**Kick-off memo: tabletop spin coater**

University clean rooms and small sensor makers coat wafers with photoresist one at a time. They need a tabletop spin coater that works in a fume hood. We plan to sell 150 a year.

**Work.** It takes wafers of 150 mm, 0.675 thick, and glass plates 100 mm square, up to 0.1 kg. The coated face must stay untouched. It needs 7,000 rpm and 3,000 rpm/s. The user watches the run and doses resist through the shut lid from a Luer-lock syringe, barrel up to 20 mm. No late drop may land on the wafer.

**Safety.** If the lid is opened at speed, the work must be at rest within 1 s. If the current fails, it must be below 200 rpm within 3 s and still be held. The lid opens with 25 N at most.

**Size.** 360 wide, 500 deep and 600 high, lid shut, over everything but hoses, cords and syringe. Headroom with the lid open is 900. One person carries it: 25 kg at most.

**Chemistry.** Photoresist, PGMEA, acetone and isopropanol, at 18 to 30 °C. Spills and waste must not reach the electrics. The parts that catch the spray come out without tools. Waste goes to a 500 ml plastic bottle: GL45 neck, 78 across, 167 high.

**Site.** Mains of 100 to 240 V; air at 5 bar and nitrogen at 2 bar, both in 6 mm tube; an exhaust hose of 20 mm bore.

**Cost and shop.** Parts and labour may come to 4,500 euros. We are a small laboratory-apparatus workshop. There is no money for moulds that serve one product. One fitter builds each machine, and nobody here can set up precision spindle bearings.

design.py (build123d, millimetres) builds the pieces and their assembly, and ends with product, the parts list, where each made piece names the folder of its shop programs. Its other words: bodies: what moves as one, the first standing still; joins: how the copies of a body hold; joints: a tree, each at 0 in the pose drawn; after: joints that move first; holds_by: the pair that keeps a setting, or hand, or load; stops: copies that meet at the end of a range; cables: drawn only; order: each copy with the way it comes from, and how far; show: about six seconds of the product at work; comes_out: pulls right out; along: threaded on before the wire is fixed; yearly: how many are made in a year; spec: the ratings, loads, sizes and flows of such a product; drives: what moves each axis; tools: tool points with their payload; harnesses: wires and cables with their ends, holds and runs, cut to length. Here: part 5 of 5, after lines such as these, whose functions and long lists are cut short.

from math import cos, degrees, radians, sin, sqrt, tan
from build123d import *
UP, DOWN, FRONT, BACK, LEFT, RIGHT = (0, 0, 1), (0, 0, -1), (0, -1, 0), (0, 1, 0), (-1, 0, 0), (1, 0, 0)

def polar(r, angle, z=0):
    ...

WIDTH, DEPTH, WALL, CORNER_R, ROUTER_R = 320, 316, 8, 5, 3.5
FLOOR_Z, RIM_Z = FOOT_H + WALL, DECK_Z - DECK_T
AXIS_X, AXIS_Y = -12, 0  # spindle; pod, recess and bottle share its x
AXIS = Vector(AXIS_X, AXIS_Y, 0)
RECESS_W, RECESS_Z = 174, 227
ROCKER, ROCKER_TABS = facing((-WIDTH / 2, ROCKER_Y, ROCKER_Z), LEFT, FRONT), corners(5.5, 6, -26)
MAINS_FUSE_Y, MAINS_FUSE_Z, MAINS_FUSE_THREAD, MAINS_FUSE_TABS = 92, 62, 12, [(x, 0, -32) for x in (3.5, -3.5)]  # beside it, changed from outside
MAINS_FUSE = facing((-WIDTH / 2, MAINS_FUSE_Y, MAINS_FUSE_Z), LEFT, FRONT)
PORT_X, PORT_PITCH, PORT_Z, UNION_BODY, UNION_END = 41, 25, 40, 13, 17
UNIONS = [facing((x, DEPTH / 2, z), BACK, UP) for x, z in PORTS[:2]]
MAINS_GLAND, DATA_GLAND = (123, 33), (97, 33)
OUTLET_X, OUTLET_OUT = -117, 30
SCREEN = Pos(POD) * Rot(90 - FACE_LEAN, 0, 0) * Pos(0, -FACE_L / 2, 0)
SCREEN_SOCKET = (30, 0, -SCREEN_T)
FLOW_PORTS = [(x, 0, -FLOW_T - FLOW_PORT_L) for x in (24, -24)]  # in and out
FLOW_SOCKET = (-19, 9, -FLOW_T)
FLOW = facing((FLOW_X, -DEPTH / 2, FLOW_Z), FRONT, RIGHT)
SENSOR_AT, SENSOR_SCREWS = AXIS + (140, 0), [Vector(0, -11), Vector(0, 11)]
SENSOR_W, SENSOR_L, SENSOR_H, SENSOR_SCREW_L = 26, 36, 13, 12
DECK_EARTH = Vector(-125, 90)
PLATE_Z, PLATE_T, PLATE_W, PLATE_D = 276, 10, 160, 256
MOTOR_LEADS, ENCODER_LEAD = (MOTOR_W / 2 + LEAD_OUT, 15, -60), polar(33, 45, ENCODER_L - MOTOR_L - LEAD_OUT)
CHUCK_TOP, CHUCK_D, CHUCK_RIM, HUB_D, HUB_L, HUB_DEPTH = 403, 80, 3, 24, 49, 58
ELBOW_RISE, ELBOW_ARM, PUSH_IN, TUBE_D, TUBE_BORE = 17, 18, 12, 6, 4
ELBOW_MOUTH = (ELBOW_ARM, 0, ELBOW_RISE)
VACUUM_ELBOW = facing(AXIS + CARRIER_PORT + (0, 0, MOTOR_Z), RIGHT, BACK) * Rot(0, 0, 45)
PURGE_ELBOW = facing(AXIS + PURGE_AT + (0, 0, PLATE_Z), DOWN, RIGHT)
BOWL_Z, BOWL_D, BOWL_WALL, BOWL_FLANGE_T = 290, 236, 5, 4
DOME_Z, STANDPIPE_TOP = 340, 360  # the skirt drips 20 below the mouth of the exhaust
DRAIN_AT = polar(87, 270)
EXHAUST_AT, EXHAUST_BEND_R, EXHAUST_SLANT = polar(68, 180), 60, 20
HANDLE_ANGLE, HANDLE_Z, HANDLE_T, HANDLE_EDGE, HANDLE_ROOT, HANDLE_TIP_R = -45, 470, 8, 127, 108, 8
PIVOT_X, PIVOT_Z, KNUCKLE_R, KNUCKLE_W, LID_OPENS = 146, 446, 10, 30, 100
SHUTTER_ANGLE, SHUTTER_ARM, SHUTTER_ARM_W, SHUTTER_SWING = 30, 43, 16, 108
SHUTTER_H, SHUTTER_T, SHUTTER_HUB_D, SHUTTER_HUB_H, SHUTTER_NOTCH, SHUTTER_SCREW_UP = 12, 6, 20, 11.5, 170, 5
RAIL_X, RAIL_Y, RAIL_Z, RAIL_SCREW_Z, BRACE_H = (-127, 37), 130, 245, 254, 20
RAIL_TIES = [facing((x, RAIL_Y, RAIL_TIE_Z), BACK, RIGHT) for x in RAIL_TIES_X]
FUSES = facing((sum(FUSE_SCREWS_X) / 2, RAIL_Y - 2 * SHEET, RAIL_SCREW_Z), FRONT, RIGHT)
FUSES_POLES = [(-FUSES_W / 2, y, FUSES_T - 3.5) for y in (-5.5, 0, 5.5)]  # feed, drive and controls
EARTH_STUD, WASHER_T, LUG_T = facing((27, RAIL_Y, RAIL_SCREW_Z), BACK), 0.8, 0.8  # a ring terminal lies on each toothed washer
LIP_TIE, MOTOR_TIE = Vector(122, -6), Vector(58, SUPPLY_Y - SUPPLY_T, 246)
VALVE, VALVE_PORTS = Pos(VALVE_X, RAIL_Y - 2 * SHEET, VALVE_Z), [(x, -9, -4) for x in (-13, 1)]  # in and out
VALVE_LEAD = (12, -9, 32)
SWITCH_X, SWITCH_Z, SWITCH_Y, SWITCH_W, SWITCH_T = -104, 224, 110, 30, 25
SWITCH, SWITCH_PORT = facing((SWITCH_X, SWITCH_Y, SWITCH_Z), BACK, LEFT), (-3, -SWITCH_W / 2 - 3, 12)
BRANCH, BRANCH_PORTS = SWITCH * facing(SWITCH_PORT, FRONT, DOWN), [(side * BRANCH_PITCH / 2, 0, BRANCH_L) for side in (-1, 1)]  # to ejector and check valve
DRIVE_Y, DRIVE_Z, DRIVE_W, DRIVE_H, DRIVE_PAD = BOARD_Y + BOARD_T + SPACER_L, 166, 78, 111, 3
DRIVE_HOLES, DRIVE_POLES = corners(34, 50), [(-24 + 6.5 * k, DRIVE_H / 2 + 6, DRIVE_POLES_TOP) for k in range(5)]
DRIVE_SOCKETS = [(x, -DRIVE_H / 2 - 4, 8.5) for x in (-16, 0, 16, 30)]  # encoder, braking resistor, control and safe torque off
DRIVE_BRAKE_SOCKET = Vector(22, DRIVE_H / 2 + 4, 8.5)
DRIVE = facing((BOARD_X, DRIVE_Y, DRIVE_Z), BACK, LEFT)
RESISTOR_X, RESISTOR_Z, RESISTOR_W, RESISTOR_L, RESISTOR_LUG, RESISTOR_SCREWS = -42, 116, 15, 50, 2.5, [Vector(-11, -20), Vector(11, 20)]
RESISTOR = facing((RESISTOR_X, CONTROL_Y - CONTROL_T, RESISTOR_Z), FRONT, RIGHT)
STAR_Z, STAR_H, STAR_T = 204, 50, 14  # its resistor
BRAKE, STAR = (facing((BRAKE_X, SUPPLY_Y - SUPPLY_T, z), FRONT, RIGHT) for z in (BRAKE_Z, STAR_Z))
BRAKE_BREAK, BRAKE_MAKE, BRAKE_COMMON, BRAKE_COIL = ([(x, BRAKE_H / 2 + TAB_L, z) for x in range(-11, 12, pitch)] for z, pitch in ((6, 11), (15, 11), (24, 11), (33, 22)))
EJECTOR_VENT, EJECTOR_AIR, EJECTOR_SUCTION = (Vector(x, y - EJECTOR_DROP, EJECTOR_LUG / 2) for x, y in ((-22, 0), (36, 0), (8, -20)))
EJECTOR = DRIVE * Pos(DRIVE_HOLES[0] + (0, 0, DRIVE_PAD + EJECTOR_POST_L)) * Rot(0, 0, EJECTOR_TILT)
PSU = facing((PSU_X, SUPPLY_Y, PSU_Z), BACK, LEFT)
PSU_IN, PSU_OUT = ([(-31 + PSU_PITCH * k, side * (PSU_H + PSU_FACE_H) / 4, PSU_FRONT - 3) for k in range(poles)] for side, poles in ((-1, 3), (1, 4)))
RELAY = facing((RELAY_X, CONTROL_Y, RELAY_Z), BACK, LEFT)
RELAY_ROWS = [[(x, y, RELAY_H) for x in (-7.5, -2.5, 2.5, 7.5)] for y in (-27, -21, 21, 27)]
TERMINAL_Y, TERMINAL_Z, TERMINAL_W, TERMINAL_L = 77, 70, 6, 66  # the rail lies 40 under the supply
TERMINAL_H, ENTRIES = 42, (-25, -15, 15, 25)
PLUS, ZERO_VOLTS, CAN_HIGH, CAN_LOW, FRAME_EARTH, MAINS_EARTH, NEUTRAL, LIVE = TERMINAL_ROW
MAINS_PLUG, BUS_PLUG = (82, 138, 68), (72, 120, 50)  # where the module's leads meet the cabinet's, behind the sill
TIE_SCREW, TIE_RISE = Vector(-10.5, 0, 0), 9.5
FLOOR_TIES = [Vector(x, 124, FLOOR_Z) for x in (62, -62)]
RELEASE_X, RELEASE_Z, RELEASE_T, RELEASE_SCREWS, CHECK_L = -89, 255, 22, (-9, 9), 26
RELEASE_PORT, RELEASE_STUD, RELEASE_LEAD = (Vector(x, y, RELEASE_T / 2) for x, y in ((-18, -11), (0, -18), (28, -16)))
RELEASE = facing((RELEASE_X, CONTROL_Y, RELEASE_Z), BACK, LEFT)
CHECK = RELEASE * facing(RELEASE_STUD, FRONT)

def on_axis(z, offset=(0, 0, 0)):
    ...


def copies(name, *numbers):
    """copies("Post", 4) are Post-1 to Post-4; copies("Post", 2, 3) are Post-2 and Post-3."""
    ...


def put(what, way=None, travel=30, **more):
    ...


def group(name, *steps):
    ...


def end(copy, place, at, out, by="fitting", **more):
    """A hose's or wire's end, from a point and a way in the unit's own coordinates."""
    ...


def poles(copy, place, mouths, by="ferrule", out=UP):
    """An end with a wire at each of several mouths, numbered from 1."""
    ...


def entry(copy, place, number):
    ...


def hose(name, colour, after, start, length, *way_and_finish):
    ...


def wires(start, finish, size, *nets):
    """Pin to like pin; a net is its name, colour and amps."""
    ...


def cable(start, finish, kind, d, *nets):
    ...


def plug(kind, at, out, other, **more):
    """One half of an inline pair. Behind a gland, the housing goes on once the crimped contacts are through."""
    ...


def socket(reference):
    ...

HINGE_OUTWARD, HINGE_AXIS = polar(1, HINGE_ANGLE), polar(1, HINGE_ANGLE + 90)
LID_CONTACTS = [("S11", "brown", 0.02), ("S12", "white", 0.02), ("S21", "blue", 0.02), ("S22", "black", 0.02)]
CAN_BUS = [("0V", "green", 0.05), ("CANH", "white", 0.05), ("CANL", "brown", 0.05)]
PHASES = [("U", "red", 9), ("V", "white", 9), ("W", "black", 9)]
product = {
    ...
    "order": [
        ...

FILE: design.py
        group("module",
              put("Deck-1"), put("Kerb-1", UP), group("well", put("Well floor-1"), put(copies("Well stud", 4), UP), put("Well wall-1", UP)), put("@well", DOWN),
              put("Deck gasket-1", DOWN), put("Lid sensor-1", DOWN), put(copies("Sensor screw", 2), DOWN), put("Earth washer-1", DOWN), put("Earth screw-1", DOWN),
              put(copies("Post stud", 4), DOWN), put(copies("Post", 4), DOWN),
              group("drive", put("Motor plate-1"), put("@motor", DOWN, 130), put(copies("Motor screw", 4), UP), put("Drip collar-1", UP, 120), put(copies("Collar screw", 2), UP),
                    put("Elbow-2", DOWN), put("Neck seal-1", UP, 120)),
              put("@drive", DOWN, 130), put(copies("Post screw", 4), DOWN), put(copies("Well washer", 4), DOWN), put(copies("Well nut", 4), DOWN),
              put("@control", DOWN), put(copies("Hanger screw", 2), DOWN), put("@supply", DOWN), put("Hanger screw-3", DOWN, 40), put("Hanger screw-4", DOWN),
              put("@rail", DOWN), put(copies("Hanger screw", 5, 6), DOWN), put("@brace", DOWN), put(copies("Lap screw", 2), BACK), put(copies("Lap screw", 3, 4), RIGHT),
              put("Controller board-1", BACK, 100), put([*copies("Board screw", 2), *copies("Drive spacer", 4)], BACK, 100), put("Servo drive-1", BACK, 80),
              put([*copies("Drive screw", 3), "Ejector spacer-1"], BACK, 80), put("Ejector-1", BACK), put("Ejector screw-1", BACK),
              put("Safety relay-1", BACK, 100), put("Power supply-1", BACK, 160),
              *[put(block_copy, LEFT, 12) for block_copy in (*copies("Terminal", 5), *copies("Earth terminal", 2), "Live terminal-1")],
              put(copies("End clamp", 4), BACK, 160), put(copies("End clamp screw", 4), BACK, 160), put(copies("End clamp", 5, 6), LEFT, 12), put(copies("End clamp screw", 5, 6), LEFT),
              put("@valve", path=[[0, 0, -22], [0, 50, 0]]), put(copies("Lap screw", 5, 6), BACK), put("@switch", BACK, 50), put(copies("Lap screw", 7, 8), BACK)),
        put("@module", UP, 380), put(copies("Deck screw", 4), UP), put("Slot gasket-1", UP), put(["Slot cover-1", "Deck label-1"], UP),
        put(copies("Cover washer", 2), UP), put(copies("Cover screw", 2), UP),
        group("bowl", put("Bowl floor-1"), put("Bowl neck-1", DOWN, 130), put("Bowl spigot-1", DOWN), put("Standpipe-1", DOWN, 80), put("Bowl wall-1", UP, 100)),
        put("@bowl", UP, 190), put("Dome-1", UP, 80), put("Splash ring-1", UP, 40), put("Chuck-1", UP, 100),
        group("glass", put("Lid glass-1"), put("Port bush-1", DOWN), put("Syringe holder-1", UP), put("Spare port-1", UP), put("Spare port nut-1", DOWN),
              put("Blanking screw-1", UP), put("Nozzle plate-1", UP), put("Rinse nozzle-1", UP), put("Thumb screw-1", UP), put("Thumb nut-1", DOWN),
              put("Pivot bush-1", UP), put("Shutter spring-1", UP), put("Shutter knob-1", UP), put("Nylon washer-1", DOWN),
              group("shutter", put("Shutter-1"), put("Shutter spout-1", DOWN)), put("@shutter", DOWN),
              group("grip", put("Shutter screw-1"), put("Shutter grip-1", polar(1, SHUTTER_ANGLE + 180 + SHUTTER_NOTCH))),
              put("@grip", polar(1, SHUTTER_ANGLE + 180 + SHUTTER_NOTCH))),
        group("lid", put("Lid ring-1"), put("Handle-1", polar(1, HANDLE_ANGLE)), put(copies("Handle screw", 2), DOWN, 50),
              group("block", put("Magnet block-1"), put("Magnet-1", DOWN), put(copies("Magnet screw", 2), DOWN)), put("@block", RIGHT), put(copies("Block screw", 2), RIGHT, 40),
              group("hinge", put("Hinge base-1"), put("Hinge leaf-1", UP), put(["Friction cartridge-1", "Cartridge pin-1"], -HINGE_AXIS), put(["Friction cartridge-2", "Cartridge pin-2"], HINGE_AXIS)),
              put("@hinge", HINGE_OUTWARD), put(copies("Leaf screw", 2), HINGE_OUTWARD, 50), put("@glass", UP, 40), put(copies("Glass bush", 3), UP), put(copies("Glass screw", 3), UP)),
        put("@lid", UP), put(copies("Hinge screw", 2), UP, 40),
        group("port", put("Syringe port-1"), put("Port O-ring-1", DOWN)), put("@port", UP, 60),
        put("Trap bowl-1", path=[[0, 0, -21], [0, -200, 0]]), put("Hatch-1", FRONT, 130), put(copies("Hatch screw", 4), FRONT, 130), put("Centring gauge-1", FRONT, 130),
        put("Cap liner-1", path=[[0, 0, -25], [0, -200, 0]]), put("Bottle-1", path=[[0, 0, -20], [0, -200, 0]]), put("Rear window-1", BACK), put(copies("Window screw", 4), BACK),
    ],
    # Mains, 100 to 240 V, 2.5 A: cord, gland, fuse, two-pole rocker, plug, terminals, supply. Earth: terminals, supply, drive, cable rail and deck.
    # Mains cores run in sleeving, apart from the signals; terminals are finger-safe, and the receptacles on rocker and fuse fully insulated.
    # All terminals are wired on the bench: mains and bus reach the module by a latched plug each, joined by hand at the rear opening.
    # The cables of screen and flow switch and the purge hose are long enough to be plugged while the module rests on two bars, 250 above its seat.
    # 24 V from the supply: 9 A through a 10 A fuse to the servo drive and motor; 0.6 A through a 2 A fuse to board, touch panel, safety relay, sensors and valves.
    # Board: J1 supply and CAN from the terminals, J2 touch panel, J3 CAN and enable to the drive, J4 safety relay, J5 valve, J6 vacuum switch, J7 flow switch, J9 release valve.
    # Interlock: the lid sensor's two contacts work the safety relay. Its first contact drops the drive's enable, which brakes the spindle within 0.4 s;
    # its two delayed contacts go straight to the drive's safe torque off (stop category 1, IEC 60204-1). The encoder goes to the drive.
    # The sensor has 3.5 to spare with the lid shut, and lets go at the latest when the magnet has risen by 7.5, at 1.8 degrees, with the lid's skirt 2.5 above the bowl's rim.
    # There is no stop button: the rocker cuts both poles. The drive's brake output holds the brake relay in. Without 24 V, on a fault or in torque off the relay drops,
    # and puts the motor on the star resistor: 17 A and 0.4 N m at top speed, a time constant of 0.3 s (0.5 s with the plate), and under 150 rpm after 2 s.
    # Without current or air the check valve keeps the trap's 60 ml of vacuum on the wafer meanwhile.
    # The vacuum switch lies on the ejector's side of it, and so calls for braking as soon as the air fails; the release valve is opened only at rest.
    # Before each wafer the ejector is pulsed on the bare chuck: if the switch then reads a vacuum, the line is plugged and the start is barred.
    # Air, 5 bar: union, valve, ejector. Vacuum: ejector, branch on the switch, check valve, release valve, trap, spindle. Purge, 2 bar: union, flow switch, bowl neck.
    "harnesses": [
        hose("Air supply", "green", "Window screw-1", {"by": "open", "at": [-30, 222, 4], "out": RIGHT}, 87, end("Bulkhead union-2", UNIONS[1], (0, 0, UNION_END), UP)),
        hose("Air feed", "blue", "Deck screw-1", end("Bulkhead union-2", UNIONS[1], (0, 0, -UNION_END), DOWN), 195, [5, 108, 48], [-50, 108, 90], end("Valve-1", VALVE, VALVE_PORTS[0], DOWN)),
        hose("Ejector feed", "blue", "Lap screw-7", end("Valve-1", VALVE, VALVE_PORTS[1], DOWN), 68, [-42, 123, 130], end("Ejector-1", EJECTOR, EJECTOR_AIR, RIGHT)),
        hose("Suction", "black", "Lap screw-7", end("Ejector-1", EJECTOR, EJECTOR_SUCTION, FRONT), 188, [-22, 132, 64], [-50, 138, 105], [-76, 136, 148], end("Y branch-1", BRANCH, BRANCH_PORTS[0], UP)),
        hose("Valve vacuum", "black", "Lap screw-7", end("Y branch-1", BRANCH, BRANCH_PORTS[1], UP), 125, [-104, 92, 160], end("Check valve-1", CHECK, (0, 0, CHECK_L), UP)),
        hose("Trap vacuum", "black", "Lap screw-7", end("Release valve-1", RELEASE, RELEASE_PORT, LEFT), 195, [20, 56, 243], [45, 48, 222], [41, 28, 192],
             end("Elbow-1", VACUUM_ELBOW, ELBOW_MOUTH, RIGHT)),
        hose("Purge feed", "blue", "Flow screw-1", end("Bulkhead union-1", UNIONS[0], (0, 0, -UNION_END), DOWN), 500, [48, 60, 28], [108, -30, 32], [134, -82, 90], [142, -90, 230],
             end("Flow switch-1", FLOW, FLOW_PORTS[0], DOWN)),
        hose("Purge", "blue", "Elbow-2", end("Flow switch-1", FLOW, FLOW_PORTS[1], DOWN, after="@module"), 340, [82, -85, 262], [40, -100, 245], [50, -135, 242], [110, -125, 245], [112, -68, 260], [55, -42, 260],
             end("Elbow-2", PURGE_ELBOW, ELBOW_MOUTH, RIGHT)),
        {"name": "Mains", "after": "Tie screw-2",
         "ends": {"cord": {"by": "open", "at": [MAINS_GLAND[0] - 60, 240, 5], "out": RIGHT}, "strip": {"by": "strip", "at": [MAINS_GLAND[0], 143, MAINS_GLAND[1]], "along": FRONT},
                  "fuse": poles("Mains fuse-1", MAINS_FUSE, MAINS_FUSE_TABS, "spade 4.8", DOWN), "switch": poles("Mains switch-1", ROCKER, ROCKER_TABS, "spade 6.3", DOWN),
                  "plug": plug("Mini-Fit 3", MAINS_PLUG, LEFT, "Mains lead", fitted_in_place=True)},
         "holds": {"gland": {"by": "Mains gland-1", "at": [MAINS_GLAND[0], DEPTH / 2 + 10, MAINS_GLAND[1]], "along": FRONT},
                   **{f"tie{k}": {"tie": f"Tie mount-{k}", "at": t + (0, 0, TIE_RISE), "along": LEFT} for k, t in enumerate(FLOOR_TIES, 2)}},
         "runs": [["cord", 120, "gland", 25, "strip"], {"via": ["strip", 72, "tie2", 126, "tie3", 80, "switch"], "cover": "sleeve"},
                  {"via": ["tie3", 75, "fuse"], "cover": "sleeve"}, {"via": ["tie2", 85, [34, 130, 50], "plug"], "cover": "sleeve"}],
         "cables": [{"kind": "3x1.0 mains cord", "d": 7.4, "from": "cord", "to": "strip",
                     "cores": [["L", "1", "1", "brown", 2.5], ["N", "2", "2", "blue", 2.5], ["PE", "3", "3", "green-yellow", 0]]}],
         "wires": [["L", "strip.1", "fuse.1", "1 mm2 brown", 2.5], ["LF", "fuse.2", "switch.1", "1 mm2 brown", 2.5], ["N", "strip.2", "switch.2", "1 mm2 blue", 2.5],
                   ["PE", "strip.3", "plug.3", "1 mm2 green-yellow"], ["L1", "switch.3", "plug.1", "1 mm2 brown", 2.5], ["N1", "switch.4", "plug.2", "1 mm2 blue", 2.5]]},
        {"name": "Mains lead", "after": "Lap screw-7",
         "ends": {"plug": plug("Mini-Fit 3", MAINS_PLUG, RIGHT, "Mains"), "l": entry("Live terminal-1", LIVE, 1),
                  "n": entry("Terminal-4", NEUTRAL, 1), "pe": entry("Earth terminal-2", MAINS_EARTH, 1)},
         "holds": {"fan": {"at": [74, 78, 38], "along": [0, -0.8, 0.6]}},
         "runs": [{"via": ["plug", 130, [126, 128, 50], [96, 104, 29], "fan"], "cover": "sleeve"}, ["fan", 41, "l"], ["fan", 35, "n"], ["fan", 32, "pe"]],
         "wires": [["L1", "plug.1", "l.1", "1 mm2 brown", 2.5], ["N1", "plug.2", "n.1", "1 mm2 blue", 2.5], ["PE", "plug.3", "pe.1", "1 mm2 green-yellow"]]},
        {"name": "Supply input", "after": "Lap screw-7",
         "ends": {"supply": poles("Power supply-1", PSU, PSU_IN), "l": entry("Live terminal-1", LIVE, 3), "n": entry("Terminal-4", NEUTRAL, 3),
                  "pe": entry("Earth terminal-2", MAINS_EARTH, 3)},
         "holds": {"fan": {"at": [74, 62, 101], "along": RIGHT}},
         "runs": [{"via": ["supply", 153, [100, 136, 104], [58, 90, 104], "fan"], "cover": "sleeve"}, ["fan", 27, "l"], ["fan", 26, "n"], ["fan", 27, "pe"]],
         "wires": [["N1", "n.1", "supply.1", "1 mm2 blue", 2.5], ["L1", "l.1", "supply.2", "1 mm2 brown", 2.5], ["PE", "pe.1", "supply.3", "1 mm2 green-yellow"]]},
        {"name": "Power", "after": "Lap screw-7",
         "ends": {"supply": poles("Power supply-1", PSU, PSU_OUT[1:]), "fuses": poles("Fuse block-1", FUSES, FUSES_POLES, out=LEFT), "drive": poles("Servo drive-1", DRIVE, DRIVE_POLES[:2]),
                  "plus": entry("Terminal-5", PLUS, 3), "minus": entry("Terminal-1", ZERO_VOLTS, 3)},
         "holds": {"brace": {"tie": "Brace-1", "at": [56, RAIL_Y - 2, RAIL_Z - 5.5], "along": LEFT}, "fork": {"at": [24, 122, 239], "along": LEFT},
                   "fan": {"at": [46, 108, 112], "along": DOWN}},
         "runs": [*[{"via": way, "cover": "sleeve"} for way in (["supply", 67, "brace", 33, "fork"], ["fuses", 41, "fork"], ["fork", 32, "drive"])],
                  {"via": ["fork", 145, [40, 119, 228], [45, 116, 200], "fan"], "cover": "blue sleeve"}, ["fan", 60, "plus"], ["fan", 60, "minus"]],
         "wires": [["+24V", "supply.1", "fuses.1", "4 mm2 red", 9.6], ["DRIVE+", "fuses.2", "drive.1", "1.5 mm2 red", 9], ["0V", "supply.2", "drive.2", "1.5 mm2 black", 9],
                   ["VIN", "fuses.3", "plus.1", "0.75 mm2 red", 0.6], ["0V", "supply.3", "minus.1", "1.5 mm2 black", 0.6]]},
        {"name": "Motor", "after": "Lap screw-7",
         "ends": {"motor": end("Motor-1", on_axis(PLATE_Z), MOTOR_LEADS, RIGHT, "lead"), "drive": poles("Servo drive-1", DRIVE, DRIVE_POLES[2:]),
                  "output": end("Servo drive-1", DRIVE, DRIVE_BRAKE_SOCKET, BACK, "JST XH 2", row=RIGHT),
                  "relay": poles("Brake relay-1", BRAKE, [*BRAKE_COMMON, *BRAKE_MAKE, *BRAKE_COIL], "spade 4.8", BACK)},
         "holds": {"tie": {"tie": "Supply plate-1", "at": MOTOR_TIE + (0, -5.5, 0), "along": LEFT}, "fork": {"at": [25, -5, 246], "along": BACK}},
         "runs": [{"via": ["relay", 168, [112, -54, 195], [104, -48, 238], [82, -32, 245], "tie", 50, "fork"], "cover": "braid"}, {"via": ["fork", 53, [36, 10, 232], "motor"], "cover": "braid"},
                  {"via": ["fork", 185, [44, 35, 258], [42, 75, 250], [10, 112, 246], "drive"], "cover": "braid"}, ["fork", 190, [42, 35, 268], [25, 76, 262], [-25, 80, 250], "output"]],
         "wires": [*wires("motor", "relay", "1.5 mm2", *PHASES), *[[f"{net}1", f"drive.{k}", f"relay.{k + 3}", f"1.5 mm2 {colour}", amps] for k, (net, colour, amps) in enumerate(PHASES, 1)],
                   ["COIL+", "output.1", "relay.7", "AWG22 red", 0.06], ["COIL-", "output.2", "relay.8", "AWG22 blue", 0.06]]},
        {"name": "Dynamic brake", "after": "Lap screw-7",
         "ends": {"resistor": end("Star resistor-1", STAR, (0, -STAR_H / 2, STAR_T / 2), FRONT, "lead"), "relay": poles("Brake relay-1", BRAKE, BRAKE_BREAK, "spade 4.8", BACK)},
         "runs": [["resistor", 48, "relay"]], "wires": wires("resistor", "relay", "1.5 mm2", *[(f"{net}2", colour, amps) for net, colour, amps in PHASES])},
        {"name": "Braking resistor", "after": "Lap screw-7",
         "ends": {"resistor": end("Braking resistor-1", RESISTOR, (0, -RESISTOR_L / 2, RESISTOR_W / 2), FRONT, "lead"),
                  "drive": end("Servo drive-1", DRIVE, DRIVE_SOCKETS[1], FRONT, "JST VH 2", row=RIGHT)},
         "runs": [{"via": ["resistor", 135, [-40, 34, 62], [-28, 54, 47], [-17, 78, 62], "drive"], "cover": "sleeve"}],
         "wires": wires("resistor", "drive", "AWG16 silicone", ("BRAKE+", "white", 7), ("BRAKE-", "white", 7))},

        {"name": "Rear", "after": "Lap screw-7",
         "ends": {"pe": entry("Earth terminal-1", FRAME_EARTH, 2),
                  "rail": {"on": "Earth stud-1", "by": "ring M4", "at": EARTH_STUD.position + (0, WASHER_T, 0), "out": [0.7, 0, -0.7], "row": BACK},
                  "deck": {"on": "Earth screw-1", "by": "ring M4", "at": DECK_EARTH + (0, 0, RIM_Z - WASHER_T), "out": BACK, "row": DOWN},
                  "sensor": end("Lid sensor-1", Pos(SENSOR_AT), (0, SENSOR_L / 2, RIM_Z - SENSOR_H / 2), BACK, "lead"),
                  "strip": {"by": "strip", "at": [-116, 138, 160], "along": [0.6, 0, -0.8]}, "relay": poles("Safety relay-1", RELAY, RELAY_ROWS[3]),
                  "valve": end("Valve-1", VALVE, VALVE_LEAD, RIGHT, "lead"), "j5": socket("J5")},
         "holds": {"foot": {"at": [50, 128, 160], "along": UP}, "fork": {"at": [52, 132, 205], "along": UP}, "top": {"at": [22, 139, 265], "along": LEFT},
                   **{f"tie{k}": {"tie": f"Tie mount-{k + 3}", "at": mount.position + (0, TIE_RISE, 0), "along": LEFT} for k, mount in enumerate(RAIL_TIES, 1)}},
         "runs": [["pe", 144, [52, 90, 88], [54, 122, 125], "foot"], {"via": ["foot", 46, "fork", 82, [50, 137, 245], "top"], "cover": "white ties"}, ["fork", 48, "rail"],
                  ["top", 37, "tie1", 85, "tie2", 189, [-122, 132, 290], [-122, 124, 395], "deck"], ["sensor", 260, [126, 50, 385], [109, 74, 315], [82, 100, 280], [52, 128, 270], "top"],
                  ["tie2", 122, [-123, 139, 240], [-124, 139, 190], "strip"], ["strip", 41, "relay"], ["tie1", 93, [-29, 139, 248], [-22, 124, 220], "valve"], ["foot", 85, [40, 100, 138], "j5"]],
         "cables": [cable("sensor", "strip", "4x0.14 black cable", 3.8, *LID_CONTACTS), cable("valve", "j5", "2x0.14 grey cable", 3.3, ("+24V", "brown", 0.05), ("VALVE", "white", 0.05))],
         "wires": [["PE", "pe.1", "rail.1", "1.5 mm2 green-yellow"], ["PE", "pe.1", "deck.1", "1.5 mm2 green-yellow"], *wires("strip", "relay", "0.14 mm2", *LID_CONTACTS)]},
        {"name": "Drive earth", "after": "Lap screw-7",
         "ends": {"pe": entry("Earth terminal-1", FRAME_EARTH, 3),
                  "drive": end("Ejector spacer-1", DRIVE, DRIVE_HOLES[0] + (0, 0, DRIVE_PAD), polar(1, 200), "ring M3", row=BACK, after="Ejector spacer-1")},
         "runs": [["pe", 78, "drive"]], "wires": wires("pe", "drive", "1.5 mm2", ("PE", "green-yellow", 0))},
        {"name": "Board supply", "after": "Lap screw-7",
         "ends": {"board": socket("J1"), "plus": entry("Terminal-5", PLUS, 2),
                  **{f"t{k}": entry(f"Terminal-{k}", place, 2) for k, place in enumerate((ZERO_VOLTS, CAN_HIGH, CAN_LOW), 1)}},
         "holds": {"fan": {"at": [62, 90, 78], "along": RIGHT}},
         "runs": [["board", 70, "fan"], *[["fan", 37, terminal_end] for terminal_end in ("plus", "t1", "t2", "t3")]],
         "wires": [["VIN", "board.1", "plus.1", "AWG22 red", 0.6], ["GND>0V", "board.2", "t1.1", "AWG22 black", 0.6],
                   ["CANH", "board.3", "t2.1", "AWG22 white", 0.05], ["CANL", "board.4", "t3.1", "AWG22 brown", 0.05]]},
        {"name": "Bus", "after": "Deck screw-1",
         "ends": {"out": {"by": "open", "at": [DATA_GLAND[0] - 50, 226, 5], "out": RIGHT}, "strip": {"by": "strip", "at": [DATA_GLAND[0], 145, DATA_GLAND[1]], "along": FRONT},
                  "plug": plug("Micro-Fit 3", BUS_PLUG, RIGHT, "Bus lead", fitted_in_place=True)},
         "holds": {"gland": {"by": "Data gland-1", "at": [DATA_GLAND[0], DEPTH / 2 + 10, DATA_GLAND[1]], "along": FRONT}},
         "runs": [["out", 95, "gland", 23, "strip"], {"via": ["strip", 42, "plug"], "cover": "grey sleeve"}],
         "cables": [cable("out", "strip", "3x0.34 black bus cable", 5.4, *CAN_BUS)], "wires": wires("strip", "plug", "0.34 mm2", *CAN_BUS)},
        {"name": "Bus lead", "after": "Lap screw-7",
         "ends": {"plug": plug("Micro-Fit 3", BUS_PLUG, LEFT, "Bus"), "rail": poles("Terminal-2", CAN_HIGH, [(k * TERMINAL_W, ENTRIES[1], TERMINAL_H) for k in (-1, 0, 1)])},
         "runs": [{"via": ["plug", 95, [44, 104, 52], "rail"], "cover": "grey sleeve"}], "wires": wires("plug", "rail", "0.34 mm2", *CAN_BUS)},
        {"name": "Encoder", "after": "Lap screw-7",
         "ends": {"motor": end("Motor-1", on_axis(PLATE_Z), ENCODER_LEAD, DOWN, "lead"), "drive": end("Servo drive-1", DRIVE, DRIVE_SOCKETS[0], FRONT, "JST PH 6", row=RIGHT)},
         "runs": [["motor", 250, [15, 24, 120], [14, 26, 60], [8, 50, 44], [0, 76, 62], "drive"]],
         "cables": [cable("motor", "drive", "6x0.14 screened black cable", 5, ("0V", "white", 0.1), ("+5V", "brown", 0.1), ("CLK+", "green", 0.02), ("CLK-", "yellow", 0.02),
                          ("DATA+", "grey", 0.02), ("DATA-", "pink", 0.02))]},
        {"name": "Drive control", "after": "Lap screw-7",
         "ends": {"board": socket("J3"), "drive": end("Servo drive-1", DRIVE, DRIVE_SOCKETS[2], FRONT, "JST XH 4", row=RIGHT)},
         "runs": [{"via": ["board", 45, "drive"], "cover": "twisted"}],
         "wires": wires("board", "drive", "AWG26", ("CANH", "white", 0.05), ("CANL", "brown", 0.05), ("GND", "black", 0.05), ("ENABLE", "orange", 0.02))},
        {"name": "Relay", "after": "Lap screw-7",
         "ends": {"board": socket("J4"), "relay": poles("Safety relay-1", RELAY, RELAY_ROWS[0])},
         "runs": [["board", 120, [-58, 95, 78], [-66, 125, 70], [-82, 139, 76], "relay"]],
         "wires": wires("board", "relay", "AWG24", ("+24V", "red", 0.02), ("+24V", "red", 0.1), ("GND", "black", 0.1), ("ENABLE", "orange", 0.02))},
        {"name": "Torque off", "after": "Lap screw-7",
         "ends": {"drive": end("Servo drive-1", DRIVE, DRIVE_SOCKETS[3], FRONT, "Micro-Fit 2x2", row=RIGHT), "relay": poles("Safety relay-1", RELAY, RELAY_ROWS[1])},
         "runs": [{"via": ["drive", 115, [-50, 100, 84], [-66, 128, 92], [-80, 142, 92], "relay"], "cover": "sleeve"}],
         "wires": wires("drive", "relay", "AWG24", ("STO1+", "red", 0.02), ("STO1", "yellow", 0.02), ("STO2+", "red", 0.02), ("STO2", "violet", 0.02))},
        {"name": "Release valve", "after": "Lap screw-7",
         "ends": {"valve": end("Release valve-1", RELEASE, RELEASE_LEAD, FRONT, "lead"), "board": socket("J9")},
         "runs": [["valve", 130, [-105, 72, 200], [-75, 86, 172], "board"]],
         "cables": [cable("valve", "board", "2x0.14 grey cable", 3.3, ("+24V", "brown", 0.05), ("RELEASE", "white", 0.05))]},
        {"name": "Vacuum switch", "after": "Lap screw-7",
         "ends": {"switch": end("Vacuum switch-1", SWITCH, (-11, -SWITCH_W / 2, 4), FRONT, "lead"), "board": socket("J6")},
         "runs": [["switch", 115, [-80, 104, 172], [-63, 92, 142], "board"]],
         "cables": [cable("switch", "board", "3x0.14 grey cable", 3.5, ("+24V", "brown", 0.05), ("GND", "blue", 0.05), ("VACUUM", "white", 0.01))]},
        {"name": "Front", "after": "Lap screw-7",
         "ends": {"screen": end("Touch panel-1", SCREEN, SCREEN_SOCKET, DOWN, "pluggable 3.81 4", row=RIGHT, after="@module"),
                  "flow": end("Flow switch-1", FLOW, FLOW_SOCKET, DOWN, "JST PH 3", row=RIGHT, after="@module"), "j2": socket("J2"), "j7": socket("J7")},
         "holds": {"lip": {"tie": "Supply plate-1", "at": LIP_TIE + (0, 0, PLATE_Z + 5), "along": BACK}, "fork": {"at": [37, 130, 175], "along": DOWN}},
         "runs": [["screen", 350, [45, -141, 322], [100, -115, 375], [130, -80, 345], "lip"], ["flow", 330, [92, -98, 305], [110, -130, 350], [140, -120, 385], [140, -70, 330], "lip"],
                  {"via": ["lip", 272, [100, 70, 281], [66, 128, 277], [48, 143, 225], "fork"], "cover": "white ties"},
                  ["fork", 100, [31, 110, 135], "j2"], ["fork", 120, [34, 112, 122], "j7"]],
         "cables": [cable("screen", "j2", "4x0.25 grey cable", 4.8, ("+24V", "brown", 0.15), ("GND", "white", 0.15), ("A", "green", 0.03), ("B", "yellow", 0.03)),
                    cable("flow", "j7", "3x0.14 grey cable", 3.5, ("+24V", "brown", 0.05), ("GND", "blue", 0.05), ("FLOW", "white", 0.01))]},
    ],
    "show": [
        {"move": {"lid": LID_OPENS, "shutter": SHUTTER_SWING}, "seconds": 1.3},
        {"move": {"spin": 360}, "seconds": 1},
        {"move": {"lid": 0}, "seconds": 1.2},
        {"move": {"shutter": 0}, "seconds": 0.6},
        {"move": {"spin": 1080}, "seconds": 0.8, "steady": True},
        {"move": {"spin": 3240, "shutter": SHUTTER_SWING}, "seconds": 1.5, "steady": True},
    ],
    "spec": {
        "size": [327, 438, 535],
        "grams": 20000,
        "wafer": 150, "rpm": 8000, "volts": 230, "watts": 250, "bar": 5, "range_c": [18, 30],
        "vacuum": ["Chuck-1", "Spindle-1", "Seal carrier-1", "Trap bowl-1"], "mbar": 200,
        "wetted": ["Bowl wall-1", "Bowl floor-1", "Bowl neck-1", "Dome-1", "Splash ring-1", "Bowl spigot-1", "Pipe socket-1", "Drain pipe-1", "Bottle-1", "Lid ring-1", "Lid glass-1",
                   "Shutter-1", "Shutter spout-1", "Syringe port-1", "Rinse nozzle-1", "Spare port-1", "Spare port nut-1", "Thumb nut-1", "Standpipe-1", "Socket ring-1", "Socket O-ring-1",
                   "Chuck-1", "Port bush-1", "Trap bowl-1"],
        "meets": ["photoresist", "PGMEA", "acetone", "isopropanol"],
        "flows": [
            {"of": "photoresist and solvent", "bar": 0, "in": AXIS + DRAIN_AT + (0, 0, BOWL_Z + 2), "out": AXIS + DRAIN_AT + (0, 0, RECESS_Z - 5), "bore": 12},
            {"of": "exhaust air", "bar": 0, "in": AXIS + EXHAUST_AT + (0, 0, DOME_Z - 3), "out": [OUTLET_X, DEPTH / 2 + OUTLET_OUT - 3, PORT_Z], "bore": 12},
            {"of": "air", "bar": 0.8, "in": [AXIS_X, AXIS_Y, CHUCK_TOP - 2], "out": (VACUUM_ELBOW * Pos(ELBOW_ARM - PUSH_IN - 2, 0, ELBOW_RISE)).position, "bore": 1},  # the chuck's vacuum
        ],
        "loads": [{"joint": "spin", "newton_metres": 0.6}, {"joint": "lid", "newtons": 50}],
        "mates": [["Chuck-1", "wafer chuck 150", [AXIS_X, AXIS_Y, CHUCK_TOP], UP],
                  ["Syringe port-1", "Luer socket"], ["Bottle cap-1", "GL45"], ["Exhaust outlet-1", "hose 20"]],
    },
}
